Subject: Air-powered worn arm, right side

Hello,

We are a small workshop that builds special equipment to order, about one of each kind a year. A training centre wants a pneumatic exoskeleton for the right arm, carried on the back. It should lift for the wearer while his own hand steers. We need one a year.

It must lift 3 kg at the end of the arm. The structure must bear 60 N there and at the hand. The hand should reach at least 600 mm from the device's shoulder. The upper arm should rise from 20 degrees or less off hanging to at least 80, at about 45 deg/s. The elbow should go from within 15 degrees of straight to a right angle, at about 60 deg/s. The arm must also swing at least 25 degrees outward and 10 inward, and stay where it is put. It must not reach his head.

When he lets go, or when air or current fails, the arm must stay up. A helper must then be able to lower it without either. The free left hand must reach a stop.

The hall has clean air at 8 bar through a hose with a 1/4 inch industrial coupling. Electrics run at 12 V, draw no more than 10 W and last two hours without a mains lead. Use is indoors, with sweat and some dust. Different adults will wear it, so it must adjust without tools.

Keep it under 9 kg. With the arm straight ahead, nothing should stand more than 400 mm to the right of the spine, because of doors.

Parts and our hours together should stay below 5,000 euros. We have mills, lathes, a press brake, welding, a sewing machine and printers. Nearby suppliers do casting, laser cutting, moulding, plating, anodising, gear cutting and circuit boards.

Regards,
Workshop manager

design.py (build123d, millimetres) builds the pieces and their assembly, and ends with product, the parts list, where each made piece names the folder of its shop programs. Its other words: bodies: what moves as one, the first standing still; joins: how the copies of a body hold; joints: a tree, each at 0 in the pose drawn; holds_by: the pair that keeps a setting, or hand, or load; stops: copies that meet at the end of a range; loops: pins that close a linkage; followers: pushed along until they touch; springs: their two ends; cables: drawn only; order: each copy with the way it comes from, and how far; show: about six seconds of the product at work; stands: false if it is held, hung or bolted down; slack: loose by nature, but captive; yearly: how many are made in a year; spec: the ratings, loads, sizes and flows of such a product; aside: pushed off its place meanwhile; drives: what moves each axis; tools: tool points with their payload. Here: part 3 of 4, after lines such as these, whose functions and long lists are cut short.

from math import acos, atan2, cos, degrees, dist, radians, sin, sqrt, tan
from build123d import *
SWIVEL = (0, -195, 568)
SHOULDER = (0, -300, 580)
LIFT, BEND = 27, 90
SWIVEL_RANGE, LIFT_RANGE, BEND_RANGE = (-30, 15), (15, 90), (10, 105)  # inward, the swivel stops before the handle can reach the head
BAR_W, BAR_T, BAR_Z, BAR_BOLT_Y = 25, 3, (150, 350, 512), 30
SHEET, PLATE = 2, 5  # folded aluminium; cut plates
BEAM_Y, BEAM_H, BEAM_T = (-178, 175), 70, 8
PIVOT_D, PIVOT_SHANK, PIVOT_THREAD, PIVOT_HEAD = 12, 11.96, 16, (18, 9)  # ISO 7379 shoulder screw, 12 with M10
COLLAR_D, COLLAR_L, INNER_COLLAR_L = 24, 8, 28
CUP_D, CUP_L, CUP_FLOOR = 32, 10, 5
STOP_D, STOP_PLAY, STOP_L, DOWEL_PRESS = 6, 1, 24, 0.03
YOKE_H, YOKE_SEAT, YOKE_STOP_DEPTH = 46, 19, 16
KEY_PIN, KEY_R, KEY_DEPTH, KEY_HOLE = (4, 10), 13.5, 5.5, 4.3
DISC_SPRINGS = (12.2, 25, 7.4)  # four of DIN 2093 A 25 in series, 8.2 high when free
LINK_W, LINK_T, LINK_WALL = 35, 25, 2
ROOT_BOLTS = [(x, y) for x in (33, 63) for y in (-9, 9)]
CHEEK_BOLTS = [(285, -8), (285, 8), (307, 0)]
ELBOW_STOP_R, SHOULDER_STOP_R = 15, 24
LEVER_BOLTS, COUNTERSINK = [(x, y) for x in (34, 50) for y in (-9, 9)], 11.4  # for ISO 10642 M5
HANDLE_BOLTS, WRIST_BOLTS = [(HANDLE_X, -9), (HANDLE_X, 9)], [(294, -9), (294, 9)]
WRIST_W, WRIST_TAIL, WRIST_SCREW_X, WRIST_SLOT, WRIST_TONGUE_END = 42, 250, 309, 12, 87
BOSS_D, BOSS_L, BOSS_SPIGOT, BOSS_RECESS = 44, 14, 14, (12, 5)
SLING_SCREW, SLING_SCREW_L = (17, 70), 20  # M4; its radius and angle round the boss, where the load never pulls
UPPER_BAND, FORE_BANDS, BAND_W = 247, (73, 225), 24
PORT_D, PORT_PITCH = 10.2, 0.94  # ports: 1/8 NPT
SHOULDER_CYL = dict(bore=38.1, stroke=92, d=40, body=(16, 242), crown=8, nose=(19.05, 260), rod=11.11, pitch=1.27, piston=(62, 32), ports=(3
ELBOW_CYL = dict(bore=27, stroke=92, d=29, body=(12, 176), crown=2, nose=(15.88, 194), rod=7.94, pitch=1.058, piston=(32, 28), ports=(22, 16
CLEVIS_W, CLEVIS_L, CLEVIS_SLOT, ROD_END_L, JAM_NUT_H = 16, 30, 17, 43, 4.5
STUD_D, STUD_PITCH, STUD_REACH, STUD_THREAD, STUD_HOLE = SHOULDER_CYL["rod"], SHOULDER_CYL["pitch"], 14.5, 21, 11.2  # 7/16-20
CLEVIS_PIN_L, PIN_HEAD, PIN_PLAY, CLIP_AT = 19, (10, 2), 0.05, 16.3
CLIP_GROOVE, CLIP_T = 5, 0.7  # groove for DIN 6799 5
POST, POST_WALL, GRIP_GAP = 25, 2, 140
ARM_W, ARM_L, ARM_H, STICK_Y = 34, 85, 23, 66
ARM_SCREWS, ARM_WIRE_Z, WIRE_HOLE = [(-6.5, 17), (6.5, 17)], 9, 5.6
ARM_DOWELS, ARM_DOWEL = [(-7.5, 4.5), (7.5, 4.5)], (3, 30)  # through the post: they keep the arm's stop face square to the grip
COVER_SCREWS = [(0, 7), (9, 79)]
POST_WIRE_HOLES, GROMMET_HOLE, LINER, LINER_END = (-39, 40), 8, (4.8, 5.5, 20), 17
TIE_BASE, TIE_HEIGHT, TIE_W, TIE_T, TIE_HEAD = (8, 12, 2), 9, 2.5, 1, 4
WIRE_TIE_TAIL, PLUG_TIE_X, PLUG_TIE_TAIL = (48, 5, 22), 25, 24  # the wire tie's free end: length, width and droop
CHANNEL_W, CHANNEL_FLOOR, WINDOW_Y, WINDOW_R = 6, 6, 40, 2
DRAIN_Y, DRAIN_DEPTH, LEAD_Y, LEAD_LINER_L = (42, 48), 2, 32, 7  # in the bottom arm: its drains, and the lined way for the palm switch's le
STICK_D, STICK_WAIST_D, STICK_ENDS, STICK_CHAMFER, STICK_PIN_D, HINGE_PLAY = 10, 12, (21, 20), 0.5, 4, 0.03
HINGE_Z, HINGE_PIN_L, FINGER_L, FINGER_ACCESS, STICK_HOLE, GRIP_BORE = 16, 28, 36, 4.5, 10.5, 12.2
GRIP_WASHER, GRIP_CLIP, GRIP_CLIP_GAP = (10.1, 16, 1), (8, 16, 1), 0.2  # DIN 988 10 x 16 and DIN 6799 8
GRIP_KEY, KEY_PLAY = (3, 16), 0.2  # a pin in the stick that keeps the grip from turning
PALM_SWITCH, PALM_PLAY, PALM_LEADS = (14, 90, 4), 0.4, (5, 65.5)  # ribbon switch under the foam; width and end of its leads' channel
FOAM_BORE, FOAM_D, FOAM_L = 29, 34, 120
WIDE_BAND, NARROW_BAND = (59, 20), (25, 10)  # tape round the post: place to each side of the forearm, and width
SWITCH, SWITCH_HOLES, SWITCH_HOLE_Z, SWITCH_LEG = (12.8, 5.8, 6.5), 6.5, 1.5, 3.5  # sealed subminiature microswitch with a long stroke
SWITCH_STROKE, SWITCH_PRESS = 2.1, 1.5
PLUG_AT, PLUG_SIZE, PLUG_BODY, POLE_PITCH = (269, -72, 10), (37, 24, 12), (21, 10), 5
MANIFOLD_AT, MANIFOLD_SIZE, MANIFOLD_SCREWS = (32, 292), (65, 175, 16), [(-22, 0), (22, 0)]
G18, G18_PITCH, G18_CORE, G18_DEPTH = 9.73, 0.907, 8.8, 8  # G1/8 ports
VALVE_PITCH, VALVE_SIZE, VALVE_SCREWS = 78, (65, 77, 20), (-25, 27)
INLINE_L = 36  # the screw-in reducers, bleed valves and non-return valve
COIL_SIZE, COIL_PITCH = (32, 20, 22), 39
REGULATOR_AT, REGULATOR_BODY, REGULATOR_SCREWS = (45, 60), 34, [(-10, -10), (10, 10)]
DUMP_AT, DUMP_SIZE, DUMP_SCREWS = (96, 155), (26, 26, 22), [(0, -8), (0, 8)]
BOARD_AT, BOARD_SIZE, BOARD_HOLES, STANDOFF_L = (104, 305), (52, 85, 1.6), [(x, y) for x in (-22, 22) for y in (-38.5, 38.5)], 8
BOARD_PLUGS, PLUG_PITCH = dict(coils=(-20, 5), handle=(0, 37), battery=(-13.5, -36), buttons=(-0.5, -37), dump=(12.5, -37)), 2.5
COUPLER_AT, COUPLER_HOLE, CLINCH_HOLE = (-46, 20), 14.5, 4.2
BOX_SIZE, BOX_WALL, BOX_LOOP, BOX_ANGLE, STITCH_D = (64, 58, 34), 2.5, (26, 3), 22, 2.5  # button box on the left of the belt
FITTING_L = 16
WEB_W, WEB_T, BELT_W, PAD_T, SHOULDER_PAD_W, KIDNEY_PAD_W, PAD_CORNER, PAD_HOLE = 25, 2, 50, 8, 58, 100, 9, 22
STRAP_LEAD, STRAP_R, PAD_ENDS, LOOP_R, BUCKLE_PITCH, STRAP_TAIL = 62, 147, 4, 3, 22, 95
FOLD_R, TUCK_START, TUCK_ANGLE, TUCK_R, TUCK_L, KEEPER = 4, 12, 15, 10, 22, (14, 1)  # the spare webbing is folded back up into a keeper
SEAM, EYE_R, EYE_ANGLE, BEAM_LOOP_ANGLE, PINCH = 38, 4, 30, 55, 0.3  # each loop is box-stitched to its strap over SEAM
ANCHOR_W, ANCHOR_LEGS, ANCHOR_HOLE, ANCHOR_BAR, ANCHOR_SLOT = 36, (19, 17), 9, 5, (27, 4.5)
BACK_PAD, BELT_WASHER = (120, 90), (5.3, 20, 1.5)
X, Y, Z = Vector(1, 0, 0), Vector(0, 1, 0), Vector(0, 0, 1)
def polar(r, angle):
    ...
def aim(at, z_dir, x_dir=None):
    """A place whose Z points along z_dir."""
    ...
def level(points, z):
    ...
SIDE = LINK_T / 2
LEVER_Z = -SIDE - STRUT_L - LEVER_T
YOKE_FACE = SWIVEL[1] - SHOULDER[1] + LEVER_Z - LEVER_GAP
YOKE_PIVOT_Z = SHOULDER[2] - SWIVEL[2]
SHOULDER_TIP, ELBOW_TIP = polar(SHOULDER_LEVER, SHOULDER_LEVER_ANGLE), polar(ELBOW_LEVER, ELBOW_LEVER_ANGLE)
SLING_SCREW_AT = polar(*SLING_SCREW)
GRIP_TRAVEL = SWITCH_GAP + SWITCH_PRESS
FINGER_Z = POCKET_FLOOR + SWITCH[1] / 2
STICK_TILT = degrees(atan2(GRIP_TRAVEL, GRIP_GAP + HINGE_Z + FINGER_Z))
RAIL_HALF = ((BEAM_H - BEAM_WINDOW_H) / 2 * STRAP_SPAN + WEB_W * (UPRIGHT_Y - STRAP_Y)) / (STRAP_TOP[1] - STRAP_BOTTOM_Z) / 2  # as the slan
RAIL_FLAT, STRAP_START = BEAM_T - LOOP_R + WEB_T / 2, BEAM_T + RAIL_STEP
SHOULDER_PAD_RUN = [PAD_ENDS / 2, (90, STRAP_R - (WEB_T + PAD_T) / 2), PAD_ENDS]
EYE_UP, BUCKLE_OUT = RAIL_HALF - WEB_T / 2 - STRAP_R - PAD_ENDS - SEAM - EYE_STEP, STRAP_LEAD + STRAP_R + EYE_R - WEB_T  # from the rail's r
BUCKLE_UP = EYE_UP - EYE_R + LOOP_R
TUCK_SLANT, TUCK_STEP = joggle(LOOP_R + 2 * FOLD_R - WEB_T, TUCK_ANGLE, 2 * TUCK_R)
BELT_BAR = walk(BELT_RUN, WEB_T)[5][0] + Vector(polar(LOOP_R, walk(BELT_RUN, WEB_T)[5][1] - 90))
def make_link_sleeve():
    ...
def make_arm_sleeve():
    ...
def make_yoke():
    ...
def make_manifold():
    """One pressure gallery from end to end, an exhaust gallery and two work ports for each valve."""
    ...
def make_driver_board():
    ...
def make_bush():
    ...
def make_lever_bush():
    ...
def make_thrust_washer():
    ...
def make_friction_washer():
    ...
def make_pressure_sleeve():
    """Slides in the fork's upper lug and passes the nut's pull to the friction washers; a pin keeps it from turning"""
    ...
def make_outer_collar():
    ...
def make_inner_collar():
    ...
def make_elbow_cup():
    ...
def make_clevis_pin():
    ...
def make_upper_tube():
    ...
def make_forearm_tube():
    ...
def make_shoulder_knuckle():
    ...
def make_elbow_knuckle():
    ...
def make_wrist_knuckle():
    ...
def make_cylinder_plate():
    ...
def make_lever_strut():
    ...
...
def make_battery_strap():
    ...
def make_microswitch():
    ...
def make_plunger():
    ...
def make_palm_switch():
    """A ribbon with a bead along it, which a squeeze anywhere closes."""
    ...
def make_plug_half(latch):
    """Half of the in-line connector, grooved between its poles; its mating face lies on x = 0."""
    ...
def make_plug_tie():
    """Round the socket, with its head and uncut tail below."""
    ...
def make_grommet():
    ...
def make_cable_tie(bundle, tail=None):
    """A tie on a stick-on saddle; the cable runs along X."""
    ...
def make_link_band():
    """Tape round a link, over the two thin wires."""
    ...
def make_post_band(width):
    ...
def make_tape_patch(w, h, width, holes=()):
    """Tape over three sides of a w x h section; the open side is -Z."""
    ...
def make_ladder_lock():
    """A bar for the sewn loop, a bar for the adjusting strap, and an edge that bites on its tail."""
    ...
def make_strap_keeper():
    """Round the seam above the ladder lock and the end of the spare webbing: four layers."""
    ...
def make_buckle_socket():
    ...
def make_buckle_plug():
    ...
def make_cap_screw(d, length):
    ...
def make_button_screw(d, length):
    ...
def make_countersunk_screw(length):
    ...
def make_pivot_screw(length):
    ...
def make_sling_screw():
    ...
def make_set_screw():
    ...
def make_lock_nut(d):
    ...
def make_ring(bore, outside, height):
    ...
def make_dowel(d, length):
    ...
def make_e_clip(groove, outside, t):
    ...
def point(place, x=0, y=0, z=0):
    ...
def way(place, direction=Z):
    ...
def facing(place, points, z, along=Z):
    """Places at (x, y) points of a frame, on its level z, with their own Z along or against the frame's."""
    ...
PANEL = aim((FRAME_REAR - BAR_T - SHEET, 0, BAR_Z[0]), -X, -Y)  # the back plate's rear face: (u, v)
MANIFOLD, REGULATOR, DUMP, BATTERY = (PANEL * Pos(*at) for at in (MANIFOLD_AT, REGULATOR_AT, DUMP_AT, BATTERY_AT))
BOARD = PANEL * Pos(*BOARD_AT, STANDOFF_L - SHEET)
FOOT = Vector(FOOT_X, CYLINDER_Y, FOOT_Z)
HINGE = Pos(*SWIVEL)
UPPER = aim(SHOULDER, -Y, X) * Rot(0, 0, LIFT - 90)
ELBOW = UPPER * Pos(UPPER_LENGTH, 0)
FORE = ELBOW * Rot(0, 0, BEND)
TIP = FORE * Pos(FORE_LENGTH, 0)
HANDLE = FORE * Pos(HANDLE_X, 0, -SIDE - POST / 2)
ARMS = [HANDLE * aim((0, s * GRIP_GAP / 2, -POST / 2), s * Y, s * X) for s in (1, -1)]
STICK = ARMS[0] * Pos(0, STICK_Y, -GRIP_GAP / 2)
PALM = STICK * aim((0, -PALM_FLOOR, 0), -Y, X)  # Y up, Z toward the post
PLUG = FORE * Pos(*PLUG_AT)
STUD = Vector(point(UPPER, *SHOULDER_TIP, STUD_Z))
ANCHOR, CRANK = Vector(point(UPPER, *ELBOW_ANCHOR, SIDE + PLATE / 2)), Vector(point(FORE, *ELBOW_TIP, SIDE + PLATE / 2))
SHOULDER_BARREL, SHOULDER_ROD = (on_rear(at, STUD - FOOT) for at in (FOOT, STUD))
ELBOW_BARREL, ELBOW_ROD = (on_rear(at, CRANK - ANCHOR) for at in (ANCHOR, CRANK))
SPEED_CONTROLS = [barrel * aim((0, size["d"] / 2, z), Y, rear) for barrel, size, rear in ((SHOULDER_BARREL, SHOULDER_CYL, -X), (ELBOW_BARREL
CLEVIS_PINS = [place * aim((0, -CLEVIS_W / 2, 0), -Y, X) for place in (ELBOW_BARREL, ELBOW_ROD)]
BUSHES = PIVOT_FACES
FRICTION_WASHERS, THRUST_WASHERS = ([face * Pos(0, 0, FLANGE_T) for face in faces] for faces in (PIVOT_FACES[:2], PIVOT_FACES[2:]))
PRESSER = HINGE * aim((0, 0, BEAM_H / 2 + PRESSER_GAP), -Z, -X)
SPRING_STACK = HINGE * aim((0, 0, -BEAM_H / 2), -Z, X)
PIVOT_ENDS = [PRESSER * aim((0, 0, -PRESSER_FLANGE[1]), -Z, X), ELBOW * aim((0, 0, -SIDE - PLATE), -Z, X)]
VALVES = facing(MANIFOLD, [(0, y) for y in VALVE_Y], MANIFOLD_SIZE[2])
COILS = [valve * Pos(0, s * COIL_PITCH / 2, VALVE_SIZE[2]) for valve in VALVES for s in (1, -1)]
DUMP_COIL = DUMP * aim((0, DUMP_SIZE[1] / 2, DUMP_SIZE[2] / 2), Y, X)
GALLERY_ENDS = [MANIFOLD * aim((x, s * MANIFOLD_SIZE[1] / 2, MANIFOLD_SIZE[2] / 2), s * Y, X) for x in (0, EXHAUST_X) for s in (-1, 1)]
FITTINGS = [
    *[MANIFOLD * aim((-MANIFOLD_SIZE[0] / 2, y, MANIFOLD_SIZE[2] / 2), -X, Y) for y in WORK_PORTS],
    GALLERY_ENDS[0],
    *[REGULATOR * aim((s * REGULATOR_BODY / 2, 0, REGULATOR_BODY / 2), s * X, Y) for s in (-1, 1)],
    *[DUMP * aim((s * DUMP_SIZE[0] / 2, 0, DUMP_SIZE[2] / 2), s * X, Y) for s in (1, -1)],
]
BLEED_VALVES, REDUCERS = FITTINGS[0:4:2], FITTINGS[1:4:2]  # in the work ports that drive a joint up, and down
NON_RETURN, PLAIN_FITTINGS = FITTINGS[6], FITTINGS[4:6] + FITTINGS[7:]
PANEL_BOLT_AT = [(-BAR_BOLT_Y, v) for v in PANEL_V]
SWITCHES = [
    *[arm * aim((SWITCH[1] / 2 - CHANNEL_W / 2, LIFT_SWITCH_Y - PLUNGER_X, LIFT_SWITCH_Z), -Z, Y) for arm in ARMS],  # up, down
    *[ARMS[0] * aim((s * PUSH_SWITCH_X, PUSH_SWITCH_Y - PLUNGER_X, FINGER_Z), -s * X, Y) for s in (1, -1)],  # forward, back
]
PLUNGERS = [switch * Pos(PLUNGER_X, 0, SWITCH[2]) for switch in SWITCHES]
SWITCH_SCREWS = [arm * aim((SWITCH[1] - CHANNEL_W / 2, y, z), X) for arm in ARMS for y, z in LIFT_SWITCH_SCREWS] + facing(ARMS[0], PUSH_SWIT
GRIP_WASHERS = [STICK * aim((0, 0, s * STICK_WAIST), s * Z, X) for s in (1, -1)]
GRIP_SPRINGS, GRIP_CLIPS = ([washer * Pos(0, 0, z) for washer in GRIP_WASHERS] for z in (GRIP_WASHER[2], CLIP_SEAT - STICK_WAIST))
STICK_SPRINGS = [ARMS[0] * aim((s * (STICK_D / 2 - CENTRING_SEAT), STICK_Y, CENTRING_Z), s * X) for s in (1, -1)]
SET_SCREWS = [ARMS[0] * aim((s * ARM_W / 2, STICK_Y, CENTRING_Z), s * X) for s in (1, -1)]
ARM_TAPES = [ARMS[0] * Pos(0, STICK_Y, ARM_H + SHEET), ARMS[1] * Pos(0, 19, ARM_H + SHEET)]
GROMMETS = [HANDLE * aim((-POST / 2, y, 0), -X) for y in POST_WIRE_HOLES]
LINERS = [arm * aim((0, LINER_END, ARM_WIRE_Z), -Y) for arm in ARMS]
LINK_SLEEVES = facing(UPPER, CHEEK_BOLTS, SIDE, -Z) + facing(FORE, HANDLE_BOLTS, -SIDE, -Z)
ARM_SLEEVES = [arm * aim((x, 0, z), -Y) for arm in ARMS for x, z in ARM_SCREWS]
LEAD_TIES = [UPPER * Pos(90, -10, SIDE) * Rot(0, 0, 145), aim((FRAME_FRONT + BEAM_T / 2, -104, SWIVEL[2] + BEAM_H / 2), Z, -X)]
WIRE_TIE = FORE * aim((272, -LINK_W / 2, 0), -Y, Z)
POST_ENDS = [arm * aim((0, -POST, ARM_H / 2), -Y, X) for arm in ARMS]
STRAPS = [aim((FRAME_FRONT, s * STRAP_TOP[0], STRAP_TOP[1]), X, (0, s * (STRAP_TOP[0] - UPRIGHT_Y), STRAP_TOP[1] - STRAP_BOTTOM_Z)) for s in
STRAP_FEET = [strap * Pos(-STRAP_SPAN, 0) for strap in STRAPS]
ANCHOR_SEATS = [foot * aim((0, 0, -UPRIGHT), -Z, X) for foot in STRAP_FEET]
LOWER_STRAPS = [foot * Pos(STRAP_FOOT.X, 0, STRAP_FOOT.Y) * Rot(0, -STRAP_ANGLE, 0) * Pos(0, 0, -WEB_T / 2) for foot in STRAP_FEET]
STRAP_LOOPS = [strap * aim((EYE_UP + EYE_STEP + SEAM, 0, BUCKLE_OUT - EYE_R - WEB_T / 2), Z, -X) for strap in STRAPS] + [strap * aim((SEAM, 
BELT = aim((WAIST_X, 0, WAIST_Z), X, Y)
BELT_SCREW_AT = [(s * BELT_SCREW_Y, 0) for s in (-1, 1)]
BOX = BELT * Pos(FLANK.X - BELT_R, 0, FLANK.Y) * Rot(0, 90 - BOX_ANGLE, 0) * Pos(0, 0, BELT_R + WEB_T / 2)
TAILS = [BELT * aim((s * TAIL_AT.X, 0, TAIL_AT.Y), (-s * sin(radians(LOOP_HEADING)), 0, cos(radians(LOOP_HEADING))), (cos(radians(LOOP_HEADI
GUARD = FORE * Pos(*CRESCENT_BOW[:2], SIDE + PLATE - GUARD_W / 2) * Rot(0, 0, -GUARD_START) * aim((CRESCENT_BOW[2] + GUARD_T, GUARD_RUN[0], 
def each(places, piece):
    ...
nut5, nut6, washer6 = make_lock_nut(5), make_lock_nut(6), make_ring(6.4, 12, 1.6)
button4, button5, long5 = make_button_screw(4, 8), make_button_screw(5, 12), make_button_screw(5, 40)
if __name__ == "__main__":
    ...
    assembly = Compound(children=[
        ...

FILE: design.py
        *each(facing(PANEL, PANEL_BOLT_AT, -SHEET - BAR_T, -Z), button5),  # Panel bolt
        *each(facing(PANEL, PANEL_BOLT_AT, 0), nut5),  # Panel nut
        MANIFOLD * make_manifold(),  # Manifold-1
        *each(facing(MANIFOLD, MANIFOLD_SCREWS, -SHEET, -Z), button5),  # Manifold screw
        *each(VALVES, make_valve()),  # Valve
        *each(COILS, make_coil(COIL_SIZE)),  # Valve coil
        *each([valve * Pos(x, 0, VALVE_SIZE[2]) for valve in VALVES for x in VALVE_SCREWS], make_cap_screw(4, 30)),  # Valve screw
        *each(PLAIN_FITTINGS, make_push_in_fitting()),  # Push-in fitting
        *each(REDUCERS, make_pressure_reducer()),  # Pressure reducer
        *each(BLEED_VALVES, make_bleed_valve()),  # Bleed valve
        NON_RETURN * make_non_return_valve(),  # Non-return valve-1
        GALLERY_ENDS[1] * make_port_plug(),  # Port plug-1
        *each(GALLERY_ENDS[2:], make_silencer()),  # Silencer
        REGULATOR * make_regulator(),  # Filter regulator-1
        DUMP * make_dump_valve(),  # Dump valve-1
        DUMP_COIL * make_coil((22, 18, 26)),  # Dump coil-1
        *each(facing(REGULATOR, REGULATOR_SCREWS, -SHEET, -Z) + facing(DUMP, DUMP_SCREWS, -SHEET, -Z), button4),  # Air unit screw
        BATTERY * make_battery(),  # Battery-1
        BATTERY * make_battery_strap(),  # Battery strap-1
        *each(facing(BOARD, BOARD_HOLES, -STANDOFF_L), make_ring(3, CLINCH_HOLE, STANDOFF_L)),  # Standoff
        BOARD * make_driver_board(),  # Driver board-1
        *each(facing(BOARD, BOARD_HOLES, BOARD_SIZE[2]), make_button_screw(3, 6)),  # Board screw
        *each([strap * aim((RAIL_HALF, 0, STRAP_START), -X, Z) for strap in STRAPS], make_upper_strap()),  # Upper strap
        *each([strap * aim((RAIL_HALF + WEB_T, 0, STRAP_START + SEAM), -X, -Z) for strap in STRAPS], make_beam_loop()),  # Beam loop
        *each([strap * aim((RAIL_HALF - WEB_T, 0, STRAP_LEAD - SHOULDER_PAD_RUN[0]), -X, Z) for strap in STRAPS], make_shoulder_pad()),  # Shoulder pad
        *each([strap * Pos(BUCKLE_UP, 0, BUCKLE_OUT) for strap in STRAPS], make_ladder_lock()),  # Ladder lock
        *each(LOWER_STRAPS, make_lower_strap()),  # Lower strap
        *each(STRAP_LOOPS, make_strap_loop()),  # Strap loop
        *each([strap * aim((BUCKLE_UP - TUCK_START + TUCK_STEP + TUCK_L / 2, 0, BUCKLE_OUT - WEB_T / 2), X, Z) for strap in STRAPS], make_strap_keeper()),  # Strap keeper
        *each([foot * Pos(-ANCHOR_HOLE, 0) for foot in STRAP_FEET], make_strap_anchor()),  # Strap anchor
        *each([foot * Pos(0, 0, SHEET) for foot in STRAP_FEET], make_button_screw(5, 30)),  # Strap bolt
        *each(ANCHOR_SEATS, make_ring(5.3, 10, 1)),  # Strap washer
        *each(facing(BELT, BELT_SCREW_AT, WEB_T), make_ring(*BELT_WASHER)),  # Belt washer
        *each(facing(BELT, BELT_SCREW_AT, WEB_T + BELT_WASHER[2]), make_button_screw(5, 14)),  # Belt screw
        *each([seat * Pos(0, 0, 1) for seat in ANCHOR_SEATS] + facing(BELT, BELT_SCREW_AT, -SHEET, -Z), nut5),  # Strap nut
        BELT * make_waist_belt(),  # Waist belt-1
        BELT * Pos(0, 0, WEB_T) * make_kidney_pad(),  # Kidney pad-1
        BELT * Pos(0, 0, BELT_BAR.Y) * make_buckle_socket(),  # Buckle socket-1
        BELT * Pos(0, 0, BELT_BAR.Y) * make_buckle_plug(),  # Buckle plug-1
        *each(TAILS, make_belt_tail()),  # Belt tail
        HINGE * make_yoke(),  # Yoke-1
        *each(BUSHES, make_bush()),  # Bush
        *each(THRUST_WASHERS, make_thrust_washer()),  # Thrust washer
        *each(FRICTION_WASHERS, make_friction_washer()),  # Friction washer
        PRESSER * make_pressure_sleeve(),  # Pressure sleeve-1
        HINGE * Pos(0, KEY_R, BEAM_H / 2 - KEY_DEPTH) * make_dowel(*KEY_PIN),  # Key pin-1
        SPRING_STACK * make_ring(*DISC_SPRINGS),  # Disc springs-1
        SPRING_STACK * Pos(0, 0, DISC_SPRINGS[2]) * make_pivot_screw(80),  # Swivel screw-1
        *each(PIVOT_ENDS, make_ring(10.5, 20, 2)),  # Pivot washer
        *each([end * Pos(0, 0, 2) for end in PIVOT_ENDS], make_lock_nut(10)),  # Pivot nut
        HINGE * aim((0, YOKE_STOP_DEPTH - YOKE_FACE, YOKE_PIVOT_Z - SHOULDER_STOP_R), -Y) * make_dowel(STOP_D, STOP_L),  # Shoulder stop pin-1
        UPPER * aim((0, 0, -SIDE), -Z, X) * make_inner_collar(),  # Inner collar-1
        UPPER * Pos(0, 0, SIDE) * make_outer_collar(),  # Outer collar-1
        UPPER * Pos(0, 0, SIDE + COLLAR_L) * make_pivot_screw(80),  # Shoulder screw-1
        UPPER * make_upper_tube(),  # Upper tube-1
        UPPER * make_shoulder_knuckle(),  # Shoulder knuckle-1
        UPPER * Pos(0, 0, SIDE) * make_cylinder_plate(),  # Cylinder plate-1
        UPPER * aim((0, 0, -SIDE), Y, X) * make_lever_strut(),  # Lever strut-1
        UPPER * Pos(0, 0, LEVER_Z) * make_shoulder_lever(),  # Shoulder lever-1
        UPPER * aim((0, 0, LEVER_Z), -Z, X) * make_lever_bush(),  # Lever bush-1
        *each(facing(UPPER, ROOT_BOLTS, SIDE + PLATE), long5),  # Strut screw
        *each(facing(UPPER, LEVER_BOLTS, LEVER_Z + 0.1, -Z), make_countersunk_screw(16)),  # Lever screw
        *each(LINK_SLEEVES, make_link_sleeve()),  # Link sleeve
        *each([ELBOW * Pos(0, 0, z) for z in (SIDE, -SIDE - PLATE)], make_elbow_cheek()),  # Elbow cheek
        *each(facing(UPPER, CHEEK_BOLTS, SIDE + PLATE), make_button_screw(5, 45)),  # Cheek bolt
        *each(facing(UPPER, CHEEK_BOLTS, -SIDE - PLATE, -Z), nut5),  # Cheek nut
        ELBOW * Pos(-ELBOW_STOP_R, 0, -SIDE - PLATE) * make_dowel(STOP_D, LINK_T + 2 * PLATE),  # Elbow stop pin-1
        ELBOW * Pos(0, 0, SIDE + PLATE) * make_elbow_cup(),  # Elbow cup-1
        ELBOW * Pos(0, 0, SIDE + PLATE + CUP_FLOOR) * make_pivot_screw(40),  # Elbow screw-1
        *each([place * aim((x, 0, 0), X, -Z) for place, x in ((UPPER, UPPER_BAND), (FORE, FORE_BANDS[0]), (FORE, FORE_BANDS[1]))], make_link_band()),  # Link band
        FORE * make_forearm_tube(),  # Forearm tube-1
        FORE * make_elbow_knuckle(),  # Elbow knuckle-1
        FORE * Pos(0, 0, SIDE) * make_crescent(),  # Crescent-1
        GUARD * make_edge_guard(),  # Edge guard-1
        *each(facing(FORE, ROOT_BOLTS, -SIDE, -Z), long5),  # Crescent bolt
        *each(facing(FORE, ROOT_BOLTS, SIDE + PLATE), nut5),  # Crescent nut
        TIP * Rot(0, 0, 180) * make_wrist_knuckle(),  # Wrist knuckle-1

        TIP * Pos(0, 0, SIDE) * make_wrist_plate(),  # Wrist plate-1
        TIP * Pos(0, 0, SIDE + PLATE) * make_wrist_boss(),  # Wrist boss-1
        TIP * Pos(0, 0, SIDE + PLATE + BOSS_L - BOSS_RECESS[1]) * make_button_screw(6, 30),  # Boss screw-1
        TIP * Pos(*SLING_SCREW_AT, SIDE + PLATE + BOSS_L) * make_sling_screw(),  # Sling screw-1
        FORE * Pos(WRIST_SCREW_X, 0, SIDE + PLATE) * make_button_screw(6, 20),  # Wrist screw-1
        *each(facing(FORE, WRIST_BOLTS, SIDE + PLATE), long5),  # Wrist bolt
        *each(facing(FORE, HANDLE_BOLTS, SIDE + PLATE), make_cap_screw(5, 65)),  # Handle bolt
        *each(facing(FORE, WRIST_BOLTS, -SIDE, -Z) + facing(FORE, HANDLE_BOLTS, -SIDE - POST, -Z), nut5),  # Wrist nut
        HANDLE * make_handle_post(),  # Handle post-1
        *each(GROMMETS, make_grommet()),  # Grommet
        *each(LINERS, make_ring(*LINER)),  # Wire liner
        ARMS[1] * Pos(0, LEAD_Y, CHANNEL_FLOOR - LEAD_LINER_L) * make_ring(*LINER[:2], LEAD_LINER_L),  # Lead liner-1
        *each(ARM_SLEEVES, make_arm_sleeve()),  # Arm sleeve
        ARMS[0] * make_top_arm(),  # Top arm-1
        ARMS[1] * make_bottom_arm(),  # Bottom arm-1
        *each([arm * aim((x, -POST, z), -Y) for arm in ARMS for x, z in ARM_SCREWS], make_button_screw(4, 35)),  # Arm screw
        *each([arm * aim((x, -POST, z), Y) for arm in ARMS for x, z in ARM_DOWELS], make_dowel(*ARM_DOWEL)),  # Arm dowel
        *each([arm * Pos(0, 0, ARM_H) for arm in ARMS], make_arm_cover()),  # Arm cover
        *each([place for arm in ARMS for place in facing(arm, COVER_SCREWS, ARM_H + SHEET)], make_button_screw(3, 8)),  # Cover screw
        STICK * make_stick(),  # Stick-1
        ARMS[1] * aim((0, ARM_L, HINGE_Z), -Y) * make_dowel(STICK_PIN_D, HINGE_PIN_L),  # Hinge pin-1
        ARMS[0] * aim((0, STICK_Y + STICK_D / 2 - 0.5, FINGER_Z), -Y) * make_dowel(STICK_PIN_D, FINGER_L),  # Finger pin-1
        STICK * make_grip(),  # Grip-1
        PALM * aim((0, 0, -0.5), -Z) * make_dowel(*GRIP_KEY),  # Grip key-1
        PALM * make_palm_switch(),  # Palm switch-1
        STICK * Pos(0, 0, -FOAM_L / 2) * make_ring(FOAM_BORE, FOAM_D, FOAM_L),  # Grip sleeve-1
        *each(GRIP_WASHERS, make_ring(*GRIP_WASHER)),  # Grip washer
        GRIP_SPRINGS[0] * make_grip_spring(),  # Grip spring-1
        GRIP_SPRINGS[1] * make_rest_spring(),  # Rest spring-1
        *each(GRIP_CLIPS, make_e_clip(*GRIP_CLIP)),  # Grip clip
        *each(STICK_SPRINGS, make_stick_spring()),  # Stick spring
        *each(SET_SCREWS, make_set_screw()),  # Spring screw
        *each(SWITCHES, make_microswitch()),  # Microswitch
        *each(PLUNGERS, make_plunger()),  # Switch plunger
        *each(SWITCH_SCREWS, make_cap_screw(2, 10)),  # Switch screw
        *each([HANDLE * aim((0, s * WIDE_BAND[0], 0), Y, X) for s in (1, -1)], make_post_band(WIDE_BAND[1])),  # Wide band
        *each([HANDLE * aim((0, s * NARROW_BAND[0], 0), Y, X) for s in (1, -1)], make_post_band(NARROW_BAND[1])),  # Narrow band
        *each(POST_ENDS, make_tape_patch(POST, POST - 1, ARM_H - 1, [(x, z - ARM_H / 2) for x, z in ARM_SCREWS])),  # Corner tape
        *each(ARM_TAPES, make_tape_patch(ARM_W, ARM_H + SHEET, 16)),  # Arm tape
        *each(LEAD_TIES, make_cable_tie(6.2)),  # Lead tie
        WIRE_TIE * make_cable_tie(3.4, WIRE_TIE_TAIL),  # Wire tie-1
        PLUG * make_plug_half(14),  # Lead socket-1
        PLUG * Rot(0, 0, 180) * make_plug_half(3),  # Lead plug-1
        PLUG * aim((PLUG_TIE_X, 0, 0), X, -Z) * make_plug_tie(),  # Plug tie-1
        SHOULDER_BARREL * make_shoulder_barrel(),  # Shoulder barrel-1
        aim(FOOT, Y, X) * make_foot_ball(),  # Foot ball-1
        SHOULDER_ROD * piston_rod(**SHOULDER_CYL),  # Shoulder rod-1
        SHOULDER_ROD * Pos(0, 0, -ROD_END_L - JAM_NUT_H) * make_jam_nut(SHOULDER_CYL["rod"], 17),  # Shoulder jam nut-1
        SHOULDER_ROD * make_rod_end(),  # Rod end-1
        aim(STUD, Y, X) * make_ball_stud(),  # Ball stud-1
        UPPER * aim((*SHOULDER_TIP, LEVER_Z), -Z, X) * make_lock_nut(STUD_D),  # Stud nut-1
        ELBOW_BARREL * make_elbow_barrel(),  # Elbow barrel-1
        ELBOW_ROD * piston_rod(**ELBOW_CYL),  # Elbow rod-1
        ELBOW_ROD * Pos(0, 0, -CLEVIS_L - JAM_NUT_H) * make_jam_nut(ELBOW_CYL["rod"], 12.7),  # Elbow jam nut-1
        ELBOW_ROD * make_rod_clevis(),  # Rod clevis-1
        *each(CLEVIS_PINS, make_clevis_pin()),  # Clevis pin
        *each([pin * Pos(0, 0, -CLIP_AT - PIN_PLAY / 2 - CLIP_T) for pin in CLEVIS_PINS], make_e_clip(CLIP_GROOVE, 11, CLIP_T)),  # Pin clip
        *each(SPEED_CONTROLS, make_speed_control()),  # Speed control
    ])


# ================================================================ product
def made(name, material, finish, **more):
    return {name: {"folder": name.lower().replace(" ", "_"), "material": material, "finish": finish, **more}}


def unit(name, sold_as, material, finish, grams, *threads, **more):
    return {name: {"bought": sold_as, "material": material, "finish": finish, "grams": grams, **({"threads": list(threads)} if threads else {}), **more}}


def standard(sold_as, *names, finish="zinc steel"):
    return {name: {"bought": sold_as, "finish": finish} for name in names}


def thread(male, d, pitch, start, along, length):
    return {"male": male, "d": d, "pitch": pitch, "from": list(start), "to": list(Vector(start) + along * length)}


def g18(male, start=(0, 0, 0), along=-Z):
    return thread(male, G18, G18_PITCH, start, along, 6 if male else G18_DEPTH)


def ports(size):
    return [thread(False, PORT_D, PORT_PITCH, (0, size["d"] / 2, z), -Y, 7.5) for z in size["ports"]]


def rod_thread(size, male, start, length):
    return thread(male, size["rod"], size["pitch"], (0, 0, start), Z, length)


def pivot_screw(name, length, finish):
    return unit(name, f"shoulder screw ISO 7379 12 x {length}, M10", "alloy steel 42CrMo4", finish, round(23 + 0.88 * length), thread(True, 10, 1.5, (0, 0, -length), -Z, PIVOT_THREAD))


def stop_pin(name, length):
    return unit(name, f"hardened and ground dowel pin ISO 8734 {STOP_D} x {length}", "bearing steel 100Cr6", "steel", round(0.22 * length, 1))


def copies(name, *numbers):
    """Names of copies: of a count, or of the first to the last."""
    first, last = (1, *numbers) if len(numbers) == 1 else numbers
    return [f"{name}-{k}" for k in range(first, last + 1)]


def one(*names):
    return [f"{name}-1" for name in names]


def put(names, direction, travel):
    return {"put": names, "from": list(direction), "travel": travel}


def put_each(name, places, travel, first=1):
    """Each copy comes in along its own axis."""
    return [put([f"{name}-{first + k}"], way(place), travel) for k, place in enumerate(places)]


def in_place(names, how):
    return [{"put": [name], "in_place": how} for name in names]


def group(name, *steps):
    return {"group": name, "steps": list(steps)}


def run(body, place, *points):
    """Points of a cable in a frame; the last three of six numbers are its direction."""
    return [[body, point(place, *p[:3]), *([way(place, Vector(p[3:]))] if p[3:] else [])] for p in points]


def cable(d, finish, *runs):
    return {"d": d, "finish": finish, "through": [p for points in runs for p in points]}


def leaves(body, place, z=FITTING_L):
    return run(body, place, (0, 0, z, 0, 0, 1))


def enters(body, place, z=FITTING_L):
    return run(body, place, (0, 0, z, 0, 0, -1))


def twisted(d, finish, pitch, *runs):
    """Two strands laid round a line through the points; each place belongs to the body of the nearest point."""
    points = [p for points in runs for p in points]
    line = Edge.make_spline([Vector(p[1]) for p in points], [Vector(points[end][2]) for end in (0, -1)], scale=False)
    count, strands, across = round(4 * line.length / pitch), ([], []), Y
    for k in range(count + 1):
        at, along = line.position_at(k / count), line.tangent_at(k / count)
        across = (across - along * across.dot(along)).normalized()
        body = min(points, key=lambda p: dist(p[1], tuple(at)))[0]
        for strand, phase in zip(strands, (0, 180)):
            x, y = polar(d / 2, 90 * k + phase)
            strand.append([body, list(at + across * x + along.cross(across) * y)])
    return [cable(d, finish, strand) for strand in strands]


def at_board(plug, sense, dx=0, dy=0):
    x, y = BOARD_PLUGS[plug]
    return run("pack", BOARD, (x + dx, y + dy, BOARD_SIZE[2], 0, 0, sense))


ALU, SOFT_ALU, STEEL = "aluminium 6061-T6", "aluminium 5052-H32", "mild steel S235"
BARE, BLACK, FRAME_PAINT, OLIVE = "aluminium", "#23241f paint", "#3a3d34 paint", "#4f5a3c fabric"
OUT, IN = -Y, Y
WORLD = Location()
SHOULDER_CYLINDER = "air cylinder, double-acting, bore 38.1 x stroke 92, with urethane bumpers at both ends and a spherical rear eye, 10 bar"
ELBOW_CYLINDER = "air cylinder, double-acting, bore 27 x stroke 92, with urethane bumpers at both ends and a rear clevis, 10 bar"
BALL_LINK = "ball joint 7/16-20 with a 7/16-20 stud"
VALVE = "solenoid valve 5/3, direct-acting, closed centre, soft-sealed, base-mounted with its seal, two 12 V 3 W coils with recessed manual overrides"
DUMP_VALVE = "solenoid valve 3/2, normally closed, G1/8, 12 V 3 W, with a silenced vent"
SPEED_CONTROL = "dual speed control, meter-in and meter-out, elbow, 1/8 NPT to 6 mm hose, 10 bar"
REDUCER = "pressure regulator with free reverse flow, swivelling, G1/8 to 6 mm hose, 1 to 8 bar"
MICROSWITCH = "sealed subminiature microswitch IP67, normally open, with return spring and a long-stroke plunger (1.1 mm of overtravel at least), gold contacts, 30 V 0.1 A"
SLEEVING = "PVC insulating sleeve 5.5 x 4.8, a protective bush for the wires"
CABLE_TIE = "cable tie 2.5 mm on a stick-on saddle"
BUCKLE = "side-release buckle for 50 mm webbing, with a ladder lock in each half"
CONNECTOR = "in-line connector, 4 poles, keyed and latched, 5 A"
SWITCH_NAMES = ["up", "down", "forward", "back"]
COIL_COMMANDS = ["forward", "back", "up", "down"]  # from the top: the shoulder rises and sinks, the elbow bends and straightens
WASHER_NAMES = ["upper washer", "lower washer"]
HOSE, RED, ORANGE, GREEN, DARK = "black rubber", "#c8281e plastic", "#ee5a3c plastic", "#2f6b62 plastic", "black plastic"
WIRE_Y = LINK_W / 2 + 1.1


def hose(fitting, control, body, *bends):
    return cable(6, HOSE, leaves("pack", FITTINGS[fitting], INLINE_L), run("pack", WORLD, *bends), run(body, SPEED_CONTROLS[control], (24, 0, 10, -1, 0, 0)))


def air(inlet, outlet):
    return {"of": "air", "bar": 8, "in": inlet, "out": outlet, "bore": 3.5}


def pair(*runs):
    """A red and a black wire side by side; runs are functions of the side."""
    return [cable(1.6, finish, *[points(side) for points in runs]) for finish, side in ((RED, -1), (DARK, 1))]


def coil_lead(k):
    """The four coils share one plug, so that their leads can't be swapped."""
    y = (3 - 2 * k) * PLUG_PITCH
    return pair(lambda s: run("pack", COILS[k], (COIL_SIZE[0] / 2, 2 * s, 12, 1, 0, 0)), lambda s: run("pack", BOARD, (-24 + 1.2 * s, BOARD_PLUGS["coils"][1] + 2 * y + 1.25 * s, 28)), lambda s: at_board("coils", -1, 0, y + 1.25 * s))


def button_wire(button, terminal, lane):
    """Down out of the box, back along the belt, up the left upright and over the valves."""
    z = 1.8 * lane
    return cable(1.6, GREEN, run("pack", button, (*terminal, 0, 0, -1)), run("pack", BOX, (12 + z, -32, BOX_SIZE[2] / 2), (40, -36 + z, 8)),
                 run("pack", WORLD, (112, 164, 132 + z), (55, 156, 165 + z), (4 + z, 154, 240), (-18, 142 + z, 330), (-22, 130 + z, 430), (-30, 85, 500 + z), (-44, 10, 542 + z), (-50, -62, 538 + z)),
                 run("pack", PANEL, (92 + z, 330, 52), (100 + z, 280, 44)), at_board("buttons", -1, 2 * PLUG_PITCH * lane))


def switch_leg(k, x, *direction):
    return run("forearm", SWITCHES[k], (x, 0, -SWITCH_LEG + 0.5, *direction))


def through_root(arm, dx, dz, sense):
    """Out of an arm's pocket into the post, or the other way."""
    return run("forearm", arm, *[(dx, y, ARM_WIRE_Z + dz, 0, -sense, 0) for y in (LINER_END, LINER_END - LINER[2])[::sense]])


def through_tie(body, tie, dy=0, dz=0):
    return run(body, tie, *[(x, dy, TIE_HEIGHT + dz, 1, 0, 0) for x in (-3, 3)])


def signal_wire(k, lead, dx, dz):
    """From a switch down the post, out of its rear face, through the tie and round to the socket."""
    top, lane, pole = k != 1, (-1.6, 1.6, 0, 0)[k], (0, 0, 1.8, -1.8)[k]
    inside = [(-4.5 + lane, 58, pole - 2), (-6 + lane, 0, pole), (-3 + lane, -33, pole)] if top else [(-1, -60, 0), (-4, -44, 0)]
    return cable(1.2, ORANGE, lead, through_root(ARMS[not top], dx, dz, 1), run("forearm", HANDLE, *inside, (-POST / 2, POST_WIRE_HOLES[0] - lane, pole, -1, 0, 0)),
                 run("forearm", FORE, (286, -32 - lane, -20 + pole)), through_tie("forearm", WIRE_TIE, *polar(0.95, 90 * k)),
                 run("forearm", FORE, (290, -32 - 3 * k, 16 - 2 * k), (318 + 2 * k, -52 - 4 * k, 12 - k)), run("connector", PLUG, (PLUG_SIZE[0], (1.5 - k) * POLE_PITCH, 0, -1, 0, 0)))


def palm_lead(side):
    """From the palm switch down its channel, out below the foam, and in a slack loop through the bottom arm's face."""
    x, end = 0.9 * side, PALM_SWITCH[1] / 2
    return (run("grip", PALM, (x, -end, 1, 0, -1, 0), (x, 2 - FOAM_L / 2, 1, 0, -1, 0), (x, -FOAM_L / 2 - 3.2, 6.2, 0, 0, 1))
            + run("forearm", ARMS[1], (-x, LEAD_Y + 6, -9, 0, -1, 0), (-x, LEAD_Y, -3, 0, 0, 1), (-x, LEAD_Y, CHANNEL_FLOOR, 0, 0, 1)))


def backwards(points):
    return [[body, at, *[[-c for c in direction] for direction in rest]] for body, at, *rest in points[::-1]]


def common_wire(finish, side, *end):
    """From the board over the beam and along both links, under the tape and across the elbow's axis, into the post."""
    z, band = 0.9 * side, BAND_W
    return cable(1.6, finish, at_board("handle", 1, (2 + side) * PLUG_PITCH), run("pack", WORLD, (-38, -114 - z, 525), (-22, -130 - z, 596), (12, -152 - z, 616 + z), (11, -190, 625 + z)),
                 run("yoke", WORLD, (6 + z, -222, 610)), run("upper arm", UPPER, (2, 28 + z, -52), (40, 30, -30 + z), (94, 30 - 6 * side, -12), (145, 27 - 4 * side, z), (UPPER_BAND - 2, WIRE_Y, z, 1, 0, 0), (UPPER_BAND + band + 2, WIRE_Y, z, 1, 0, 0), (308, 24, z - 16), (335, 4, z - 33), (363, -3, z - 40)),
                 run("forearm", FORE, (25, 2, z - 34), (50, 23, z - 14), (FORE_BANDS[0] - 2, WIRE_Y, z, 1, 0, 0), (FORE_BANDS[0] + band + 2, WIRE_Y, z, 1, 0, 0), (135, 28, z), (FORE_BANDS[1] - 2, WIRE_Y, z, 1, 0, 0), (FORE_BANDS[1] + band + 2, WIRE_Y, z, 1, 0, 0), (285, 32, -12 + z)),
                 run("forearm", HANDLE, (-POST / 2, POST_WIRE_HOLES[1], z, 1, 0, 0)), *end)


product = {
    "name": "Backpack pneumatic arm exoskeleton",
    "yearly": 1,
    "stands": False,
    "pieces": {
        **made("Upright", ALU, FRAME_PAINT), **made("Arm upright", ALU, FRAME_PAINT), **made("Cross bar", ALU, FRAME_PAINT), **made("Waist bar", SOFT_ALU, FRAME_PAINT),
        **made("Small sleeve", ALU, BARE), **made("Large sleeve", "structural steel S355", "zinc steel"), **made("Side sleeve", "structural steel S355", "zinc steel"), **made("Link sleeve", ALU, BARE), **made("Arm sleeve", ALU, BARE),
        **made("Top beam", ALU, "#4b4d4c paint"), **made("Shoulder block", ALU, BARE), **made("Yoke", ALU, "#3c3d38 anodised"),
        **made("Outrigger flange", STEEL, BLACK), **made("Outrigger rail", STEEL, BLACK), **made("Outrigger post", STEEL, BLACK), **made("Gusset", STEEL, BLACK),
        **made("Back plate", SOFT_ALU, BLACK), **made("Inlet bracket", SOFT_ALU, FRAME_PAINT), **made("Manifold", ALU, BARE),
        **made("Driver board", "FR4", "#b89a55 plastic"), **made("Button box", "PA12", "black plastic"),
        **made("Bush", "phosphor bronze", "bronze"), **made("Lever bush", "phosphor bronze", "bronze"), **made("Thrust washer", "acetal (POM)", "white plastic"),
        **made("Friction washer", "phenolic laminate", "#6b4a2c plastic"), **made("Pressure sleeve", ALU, "#3c3d38 anodised"),
        **made("Inner collar", ALU, "#3c3d38 anodised"), **made("Outer collar", "free-cutting steel 11SMnPb30", "blackened steel"),
        **made("Elbow cup", ALU, BARE), **made("Clevis pin", "stainless steel 303", "stainless steel"),
        **made("Upper tube", ALU, BARE), **made("Forearm tube", ALU, BARE),
        **made("Shoulder knuckle", ALU, BARE), **made("Elbow knuckle", ALU, BARE), **made("Wrist knuckle", ALU, BARE),
        **made("Cylinder plate", ALU, "#77795c anodised"), **made("Lever strut", ALU, BARE), **made("Shoulder lever", ALU, BARE),
        **made("Elbow cheek", ALU, BARE), **made("Crescent", ALU, "#54574b anodised"), **made("Edge guard", "rubber EPDM", "black rubber"),
        **made("Wrist plate", ALU, BARE), **made("Wrist boss", ALU, BARE),
        **made("Handle post", ALU, BARE), **made("Top arm", ALU, BARE), **made("Bottom arm", ALU, BARE), **made("Arm cover", SOFT_ALU, BARE),
        **made("Stick", "aluminium 7075-T6", BARE), **made("Grip", "acetal (POM)", "black plastic"),
        **made("Grip spring", "stainless steel 304", "stainless steel"), **made("Rest spring", "stainless steel 304", "stainless steel"), **made("Stick spring", "stainless steel 304", "stainless steel"),
        **made("Upper strap", "fabric", OLIVE), **made("Lower strap", "fabric", OLIVE), **made("Shoulder pad", "foam", "#454d38 fabric"),
        **made("Beam loop", "fabric", OLIVE), **made("Strap loop", "fabric", OLIVE), **made("Strap anchor", "stainless steel 304", "stainless steel"), **made("Back pad", "foam", "#33382c fabric"),
        **made("Waist belt", "fabric", "#474b3c fabric"), **made("Belt tail", "fabric", "#474b3c fabric"), **made("Kidney pad", "foam", "#33382c fabric"),
        **unit("Shoulder barrel", SHOULDER_CYLINDER, "stainless steel 304", "stainless steel", 320, *ports(SHOULDER_CYL)),
        **unit("Shoulder rod", SHOULDER_CYLINDER, "stainless steel 304", "chrome", 190, rod_thread(SHOULDER_CYL, True, -SHOULDER_CYL["tip"] - 26, 26)),
        **unit("Foot ball", SHOULDER_CYLINDER, "bearing steel 100Cr6", "steel", 12),
        **unit("Elbow barrel", ELBOW_CYLINDER, "stainless steel 304", "stainless steel", 150, *ports(ELBOW_CYL)),
        **unit("Elbow rod", ELBOW_CYLINDER, "stainless steel 304", "chrome", 80, rod_thread(ELBOW_CYL, True, -ELBOW_CYL["tip"] - 18, 18)),
        **unit("Rod end", BALL_LINK, "steel C45", "zinc steel", 34, rod_thread(SHOULDER_CYL, False, -ROD_END_L, 22)),
        **unit("Ball stud", BALL_LINK, "bearing steel 100Cr6", "steel", 40, thread(True, STUD_D, STUD_PITCH, (0, 0, STUD_REACH), Z, STUD_THREAD)),
        **unit("Stud nut", "nylon-insert nut 7/16-20", "steel C45", "zinc steel", 11, thread(False, STUD_D, STUD_PITCH, (0, 0, 0), Z, 8.5)),
        **unit("Rod clevis", "rod clevis 5/16-24 for a 6 mm pin", "steel C45", "zinc steel", 30, rod_thread(ELBOW_CYL, False, -CLEVIS_L, CLEVIS_L - CLEVIS_SLOT)),
        **unit("Shoulder jam nut", "jam nut 7/16-20", "steel C45", "zinc steel", 5, rod_thread(SHOULDER_CYL, False, 0, JAM_NUT_H)),
        **unit("Elbow jam nut", "jam nut 5/16-24", "steel C45", "zinc steel", 3, rod_thread(ELBOW_CYL, False, 0, JAM_NUT_H)),
        **unit("Speed control", SPEED_CONTROL, "brass C360", "nickel", 24, thread(True, PORT_D, PORT_PITCH, (0, 0, 0), -Z, 6.5)),
        **unit("Push-in fitting", "push-in fitting G1/8 to 6 mm hose, with its seal", "brass C360", "nickel", 8, g18(True)),
        **unit("Pressure reducer", REDUCER, "PBT-GF30", "#3a5fa8 plastic", 22, g18(True)),
        **unit("Bleed valve", "residual pressure release valve with a guarded push button, swivelling, G1/8 to 6 mm hose, 10 bar", "PBT-GF30", "#c0281e plastic", 16, g18(True)),
        **unit("Non-return valve", "non-return valve, free from G1/8 to 6 mm hose, 10 bar", "brass C360", "nickel", 20, g18(True)),
        **unit("Silencer", "sintered silencer G1/8", "sintered bronze", "bronze", 7, g18(True)),
        **unit("Port plug", "blanking plug G1/8 with its seal", "brass C360", "nickel", 6, g18(True)),
        **unit("Valve", VALVE, "aluminium A380", "#e4e4e0 paint", 150), **unit("Valve coil", VALVE, "PA6-GF30", "black plastic", 35),
        **unit("Dump valve", DUMP_VALVE, "aluminium A380", "#8c8e8a paint", 40, *[g18(False, (s * DUMP_SIZE[0] / 2, 0, DUMP_SIZE[2] / 2), -s * X) for s in (-1, 1)], *[thread(False, 4, 0.7, at, Z, 8) for at in level(DUMP_SCREWS, 0)]),
        **unit("Dump coil", DUMP_VALVE, "PA6-GF30", "black plastic", 35),
        **unit("Filter regulator", "filter regulator G1/8 with gauge, 0.5 to 8 bar, 5 micron", "aluminium A380", "#9a9c94 paint", 130, *[g18(False, (s * REGULATOR_BODY / 2, 0, REGULATOR_BODY / 2), -s * X) for s in (-1, 1)], *[thread(False, 4, 0.7, at, Z, 8) for at in level(REGULATOR_SCREWS, 0)]),
        **unit("Air coupler", "bulkhead quick coupling, 1/4 inch industrial, to 6 mm hose", "brass C360", "brass", 60, thread(True, 14, 1, (0, 0, 0), Z, 12)),
        **unit("Coupler nut", "bulkhead nut M14x1", "brass C360", "brass", 6, thread(False, 14, 1, (0, 0, 0), Z, JAM_NUT_H)),
        **unit("Stop button", "emergency stop button, 16 mm, latching, normally closed, 30 V 3 A", "PA6", "#c0281e plastic", 18, thread(True, 16, 1, (0, 0, 0), -Z, 12)),
        **unit("Button nut", "panel nut M16x1", "PA6", "black plastic", 1, thread(False, 16, 1, (0, 0, 0), Z, JAM_NUT_H)),
        **unit("Start button", "push button, 12 mm, momentary, normally open, 30 V 3 A", "PA6", "#2e7d3a plastic", 5, thread(True, 12, 0.75, (0, 0, 0), -Z, 10)),
        **unit("Start nut", "panel nut M12x0.75", "PA6", "black plastic", 0.5, thread(False, 12, 0.75, (0, 0, 0), Z, JAM_NUT_H)),
        **unit("Battery", "NiMH battery pack 12 V 2 Ah, ten AA cells, with a resettable fuse and a keyed plug", "PVC", "#55575a plastic", 270),
        **unit("Battery strap", "hook-and-loop strap 20 mm", "fabric", "black fabric", 4),
        **unit("Microswitch", MICROSWITCH, "PBT-GF30", "black plastic", 0.5), **unit("Switch plunger", MICROSWITCH, "acetal (POM)", "#c0281e plastic", 0.05),
        **unit("Palm switch", "sealed ribbon switch 14 x 90, normally open, closes at 5 N, with two moulded-in leads, 30 V 1 A", "PVC", "black plastic", 6),
        **unit("Lead socket", CONNECTOR, "PA6", "#eeead6 plastic", 7), **unit("Lead plug", CONNECTOR, "PA6", "#eeead6 plastic", 7),
        **unit("Grommet", "rubber grommet for an 8 mm hole in a 2 mm wall", "rubber EPDM", "black rubber", 0.3),
        **unit("Wire liner", SLEEVING, "PVC", "black plastic", 0.2), **unit("Lead liner", SLEEVING, "PVC", "black plastic", 0.1),
        **unit("Lead tie", CABLE_TIE, "PA6", "black plastic", 0.5), **unit("Wire tie", CABLE_TIE, "PA6", "black plastic", 0.8), **unit("Plug tie", "cable tie 2.5 mm", "PA6", "#d9cf9c plastic", 0.3, flexible=True),
        **unit("Grip sleeve", "foam rubber grip tube 29 x 34", "foam", "black rubber", 8),
        **unit("Ladder lock", "ladder lock buckle for 25 mm webbing", "acetal (POM)", "#2c3026 plastic", 4), **unit("Strap keeper", "elastic band, keeper for 25 mm webbing", "fabric", "#454d38 fabric", 1),
        **unit("Buckle socket", BUCKLE, "acetal (POM)", "black plastic", 17), **unit("Buckle plug", BUCKLE, "acetal (POM)", "black plastic", 13),
        **{k: v for name in ("Link band", "Wide band", "Narrow band", "Corner tape", "Arm tape") for k, v in unit(name, "self-adhesive cloth tape", "fabric", "#1c1c1e fabric", 1).items()},
        **unit("Disc springs", "stack of four disc springs DIN 2093 A 25 x 12.2 x 1.5, 1500 N as fitted", "spring steel", "blackened steel", 18),
        **unit("Grip washer", "shim washer DIN 988 10 x 16 x 1", "spring steel", "steel", 1), **unit("Belt washer", "mudguard washer M5 x 20", "steel DC01", "zinc steel", 3.5),
        **unit("Sling screw", f"knurled thumb screw M4 x {SLING_SCREW_L}, with a nylon patch", "stainless steel 303", "stainless steel", 11, thread(True, 4, 0.7, (0, 0, 0), -Z, SLING_SCREW_L)),
        **pivot_screw("Swivel screw", 80, "blackened steel"), **pivot_screw("Shoulder screw", 80, "blackened steel"), **pivot_screw("Elbow screw", 40, "steel"),
        **standard("ISO7380 M3x6", "Board screw"), **standard("ISO7380 M3x8", "Cover screw"),
        **standard("ISO7380 M4x8", "Air unit screw"), **standard("ISO7380 M4x35", "Arm screw", finish="blackened steel"),
        **standard("ISO7380 M5x12", "Panel bolt", "Manifold screw"), **standard("ISO7380 M5x14", "Belt screw"), **standard("ISO7380 M5x30", "Strap bolt", "Bar bolt"),
        **standard("ISO7380 M5x35", "Frame bolt"), **standard("ISO7380 M5x40", "Strut screw", "Crescent bolt", "Wrist bolt"), **standard("ISO7380 M5x45", "Cheek bolt"),
        **standard("ISO10642 M5x16", "Lever screw"), **standard("ISO4762 M5x65", "Handle bolt"),
        **standard("ISO7380 M6x20", "Wrist screw", "Block screw"), **standard("ISO7380 M6x30", "Boss screw"), **standard("ISO7380 M6x40", "Beam bolt", "Foot bolt"),
        **standard("ISO4762 M2x10", "Switch screw"), **standard("ISO4762 M4x30", "Valve screw"), **standard("ISO4762 M6x35", "Bracket bolt"), **standard("ISO4762 M6x55", "Side bolt"),
        **standard("ISO4026 M6x5", "Spring screw"), **standard("STANDOFF M3x8", "Standoff"), **standard("DIN6799 5", "Pin clip"), **standard("DIN6799 8", "Grip clip"),
        **standard("ISO7040 M5", "Frame nut", "Panel nut", "Strap nut", "Cheek nut", "Crescent nut", "Wrist nut"),
        **standard("ISO7040 M6", "Beam nut", "Side nut", "Foot nut"), **standard("ISO7040 M10", "Pivot nut"),
        **standard("ISO7089 M5", "Strap washer"), **standard("ISO7089 M6", "Frame washer"), **standard("ISO7089 M10", "Pivot washer"),
        **stop_pin("Shoulder stop pin", STOP_L), **stop_pin("Elbow stop pin", LINK_T + 2 * PLATE),
        **standard("ISO2338 4x28", "Hinge pin"), **standard("ISO2338 4x36", "Finger pin"), **standard("ISO2338 4x10", "Key pin"),
        **standard("ISO2338 3x30", "Arm dowel"), **standard("ISO2338 3x16", "Grip key"),
    },
    "bodies": {
        "pack": ["Upright-1"],
        "yoke": one("Yoke", "Shoulder stop pin", "Inner collar", "Outer collar", "Shoulder screw") + copies("Bush", 2) + copies("Friction washer", 2),
        "upper arm": one("Upper tube", "Shoulder knuckle", "Cylinder plate", "Lever strut", "Shoulder lever", "Lever bush", "Lead tie", "Ball stud", "Stud nut", "Elbow stop pin", "Elbow cup", "Elbow screw", "Link band")
        + copies("Bush", 3, 4) + copies("Thrust washer", 2) + copies("Strut screw", 4) + copies("Lever screw", 4)
        + copies("Link sleeve", 3) + copies("Elbow cheek", 2) + copies("Cheek bolt", 3) + copies("Cheek nut", 3) + ["Pivot washer-2", "Pivot nut-2"],
        "forearm": one("Forearm tube", "Elbow knuckle", "Crescent", "Edge guard", "Wrist knuckle", "Wrist plate", "Wrist boss", "Boss screw", "Sling screw", "Wrist screw", "Handle post", "Top arm", "Bottom arm", "Hinge pin", "Wire tie", "Lead liner")
        + copies("Link sleeve", 4, 5) + copies("Arm sleeve", 4) + copies("Bush", 5, 6) + copies("Thrust washer", 3, 4) + copies("Link band", 2, 3)
        + [copy for name, count in (("Crescent bolt", 4), ("Crescent nut", 4), ("Wrist bolt", 2), ("Handle bolt", 2), ("Wrist nut", 4), ("Arm screw", 4), ("Arm dowel", 4), ("Arm cover", 2), ("Cover screw", 4), ("Stick spring", 2),
                                    ("Spring screw", 2), ("Microswitch", 4), ("Switch screw", 8), ("Grommet", 2), ("Wire liner", 2), ("Wide band", 2), ("Narrow band", 2), ("Corner tape", 2), ("Arm tape", 2)) for copy in copies(name, count)],
        "connector": one("Lead socket", "Lead plug", "Plug tie"),
        "stick": one("Stick", "Finger pin", "Grip key", "Grip spring", "Rest spring") + copies("Grip clip", 2),
        **{name: [f"Grip washer-{k + 1}"] for k, name in enumerate(WASHER_NAMES)},
        "grip": one("Grip", "Grip sleeve", "Palm switch"),
        **{f"{name} plunger": [f"Switch plunger-{k + 1}"] for k, name in enumerate(SWITCH_NAMES)},
        "shoulder barrel": one("Shoulder barrel") + copies("Speed control", 2),
        "shoulder rod": one("Shoulder rod", "Shoulder jam nut", "Rod end"),
        "elbow barrel": one("Elbow barrel", "Clevis pin", "Pin clip") + copies("Speed control", 3, 4),
        "elbow rod": one("Elbow rod", "Elbow jam nut", "Rod clevis") + ["Clevis pin-2", "Pin clip-2"],
    },
    # Screws without a lock nut go in with medium threadlocker, the cylinders' ports with sealing tape; the bushes are greased, the friction washers dry.
    # The shoulder screw is only a pin: 10 N m and high-strength threadlocker, so that its shoulder (5 kN, 150 MPa) doesn't sink into the yoke.
    # The beam's and the outrigger's bolts take 9 N m on steel sleeves, with the faces between them left bare.
    "joins": [
        *[[rail, end, "weld"] for rail in copies("Outrigger rail", 2) for end in one("Outrigger flange", "Outrigger post")],  # TIG fillets
        *[[gusset, "Outrigger post-1", "weld"] for gusset in copies("Gusset", 2)],
        *[[f"Bush-{k + 1}", seat, "press"] for k, seat in enumerate(seat for seat in one("Yoke", "Shoulder knuckle", "Elbow knuckle") for _ in range(2))],
        ["Lever bush-1", "Shoulder lever-1", "press"], ["Shoulder stop pin-1", "Yoke-1", "press"], *[["Elbow stop pin-1", cheek, "press"] for cheek in copies("Elbow cheek", 2)],
        ["Hinge pin-1", "Bottom arm-1", "press"], ["Finger pin-1", "Stick-1", "press"], ["Key pin-1", "Shoulder block-1", "press"], ["Grip key-1", "Stick-1", "press"],
        *[[f"Arm dowel-{2 * k + n}", arm, "press"] for k, arm in enumerate(one("Top arm", "Bottom arm")) for n in (1, 2)],
        *[[f"Friction washer-{k}", f"Bush-{k}", "glue"] for k in (1, 2)], *[[f"Thrust washer-{k}", f"Bush-{k + 2}", "press"] for k in (1, 2, 3, 4)],
        *[[*one(knuckle, link), "glue"] for knuckle, link in (("Shoulder knuckle", "Upper tube"), ("Elbow knuckle", "Forearm tube"), ("Wrist knuckle", "Forearm tube"))],  # epoxy, which fills the play
        *[[standoff, "Back plate-1", "press"] for standoff in copies("Standoff", 4)],
        ["Battery strap-1", "Battery-1", "tie"], ["Battery-1", "Back plate-1", "glue"],  # a stick-on hook-and-loop pad, so that the battery comes off by hand
        ["Edge guard-1", "Crescent-1", "glue"], ["Grip sleeve-1", "Grip-1", "press"],
        *[[f"Wire liner-{k + 1}", arm, "glue"] for k, arm in enumerate(one("Top arm", "Bottom arm"))], ["Lead liner-1", "Bottom arm-1", "glue"],
        ["Lead tie-1", "Upper tube-1", "glue"], ["Lead tie-2", "Top beam-1", "glue"], ["Wire tie-1", "Forearm tube-1", "glue"], ["Plug tie-1", "Lead socket-1", "tie"],
        *[[f"Link band-{k + 1}", link, "glue"] for k, link in enumerate(one("Upper tube", "Forearm tube", "Forearm tube"))],
        *[[tape, "Handle post-1", "glue"] for tape in copies("Wide band", 2) + copies("Narrow band", 2) + copies("Corner tape", 2)],
        *[[f"Arm tape-{k + 1}", arm, "glue"] for k, arm in enumerate(one("Top arm", "Bottom arm"))],
        *[[f"Upper strap-{k}", f"Shoulder pad-{k}", "glue"] for k in (1, 2)],
        # Each loop is sewn shut round its bar and on to its strap. The adjusting straps and the belt are only reeved through their buckles.
        *[join for k in (1, 2) for join in (
            [f"Strap loop-{k}", f"Ladder lock-{k}", "sew"], [f"Upper strap-{k}", f"Beam loop-{k}", "sew"], [f"Upper strap-{k}", f"Strap loop-{k}", "sew"], [f"Lower strap-{k}", f"Strap loop-{k + 2}", "sew"],
            [f"Strap keeper-{k}", f"Strap loop-{k}", "sew"])],
        ["Back pad-1", "Waist bar-2", "glue"], ["Button box-1", "Waist belt-1", "sew"],
        ["Waist belt-1", "Kidney pad-1", "glue"], *[["Waist belt-1", tail, "sew"] for tail in copies("Belt tail", 2)],
    ],

    "joints": [
        # The swivel's nut is drawn up until the disc springs give 1500 N. The arm's weight and the cylinder's pull add to that on the lower washer:
        # the two dry faces hold 8.7 N m empty (about 20 N at the hand) and 9.6 loaded, twice what the cylinder's pull turns it with.
        {"name": "swivel", "type": "hinge", "on": "pack", "moves": "yoke", "at": SWIVEL, "axis": list(Z), "range": list(SWIVEL_RANGE), "holds_by": ["Friction washer-2", "Shoulder block-1"]},
        {"name": "shoulder", "type": "hinge", "on": "yoke", "moves": "upper arm", "at": SHOULDER, "axis": list(OUT), "range": [end - LIFT for end in LIFT_RANGE]},
        {"name": "elbow", "type": "hinge", "on": "upper arm", "moves": "forearm", "at": point(ELBOW), "axis": list(OUT), "range": [end - BEND for end in BEND_RANGE]},
        {"name": "shoulder foot", "type": "ball", "on": "pack", "moves": "shoulder barrel", "at": list(FOOT), "axis": way(SHOULDER_BARREL)},
        {"name": "shoulder stroke", "type": "slide", "on": "shoulder barrel", "moves": "shoulder rod", "at": point(SHOULDER_BARREL, z=SHOULDER_CYL["nose"][1]), "axis": way(SHOULDER_BARREL)},  # the rod also turns with the swivel
        {"name": "elbow anchor", "type": "hinge", "on": "upper arm", "moves": "elbow barrel", "at": list(ANCHOR), "axis": list(OUT)},
        {"name": "elbow stroke", "type": "slide", "on": "elbow barrel", "moves": "elbow rod", "at": point(ELBOW_BARREL, z=ELBOW_CYL["nose"][1]), "axis": way(ELBOW_BARREL)},
        {"name": "connector", "type": "ball", "on": "forearm", "moves": "connector", "at": point(PLUG, PLUG_SIZE[0]), "axis": way(PLUG, X), "slack": True},
        {"name": "grip push", "type": "hinge", "on": "forearm", "moves": "stick", "at": point(ARMS[1], 0, STICK_Y, HINGE_Z), "axis": list(IN), "range": [-STICK_TILT, STICK_TILT]},  # to the ends of the top arm's slot
        {"name": "grip lift", "type": "slide", "on": "stick", "moves": "grip", "at": point(STICK), "axis": way(STICK), "range": [-GRIP_TRAVEL, GRIP_TRAVEL], "holds_by": ["Grip washer-2", "Grip-1"]},  # let go, it springs back to centre
        *[{"name": name, "type": "slide", "on": "stick", "moves": name, "at": point(place), "axis": way(place), "range": [0, GRIP_TRAVEL]} for name, place in zip(WASHER_NAMES, GRIP_WASHERS)],
        *[{"name": f"{name} switch", "type": "slide", "on": "forearm", "moves": f"{name} plunger", "at": point(place), "axis": way(place), "range": [-SWITCH_STROKE, 0]} for name, place in zip(SWITCH_NAMES, PLUNGERS)],
    ],
    "loops": [
        {"between": ["shoulder rod", "upper arm"], "type": "ball", "at": list(STUD), "axis": list(OUT)},
        {"between": ["elbow rod", "forearm"], "at": list(CRANK), "axis": list(OUT)},
    ],
    "followers": [
        *[{"joint": f"{name} switch", "between": [f"Switch plunger-{k + 1}", "Grip-1" if k < 2 else "Finger pin-1"], "toward": 1} for k, name in enumerate(SWITCH_NAMES)],
        *[{"joint": name, "between": [f"Grip washer-{k + 1}", "Grip-1"], "toward": -1} for k, name in enumerate(WASHER_NAMES)],
    ],
    "stops": [
        *[{"joint": "swivel", "at": end, "between": one("Yoke", "Shoulder block")} for end in SWIVEL_RANGE],
        *[{"joint": "grip lift", "at": s * GRIP_TRAVEL, "between": one("Grip", arm)} for s, arm in ((1, "Top arm"), (-1, "Bottom arm"))],
    ],
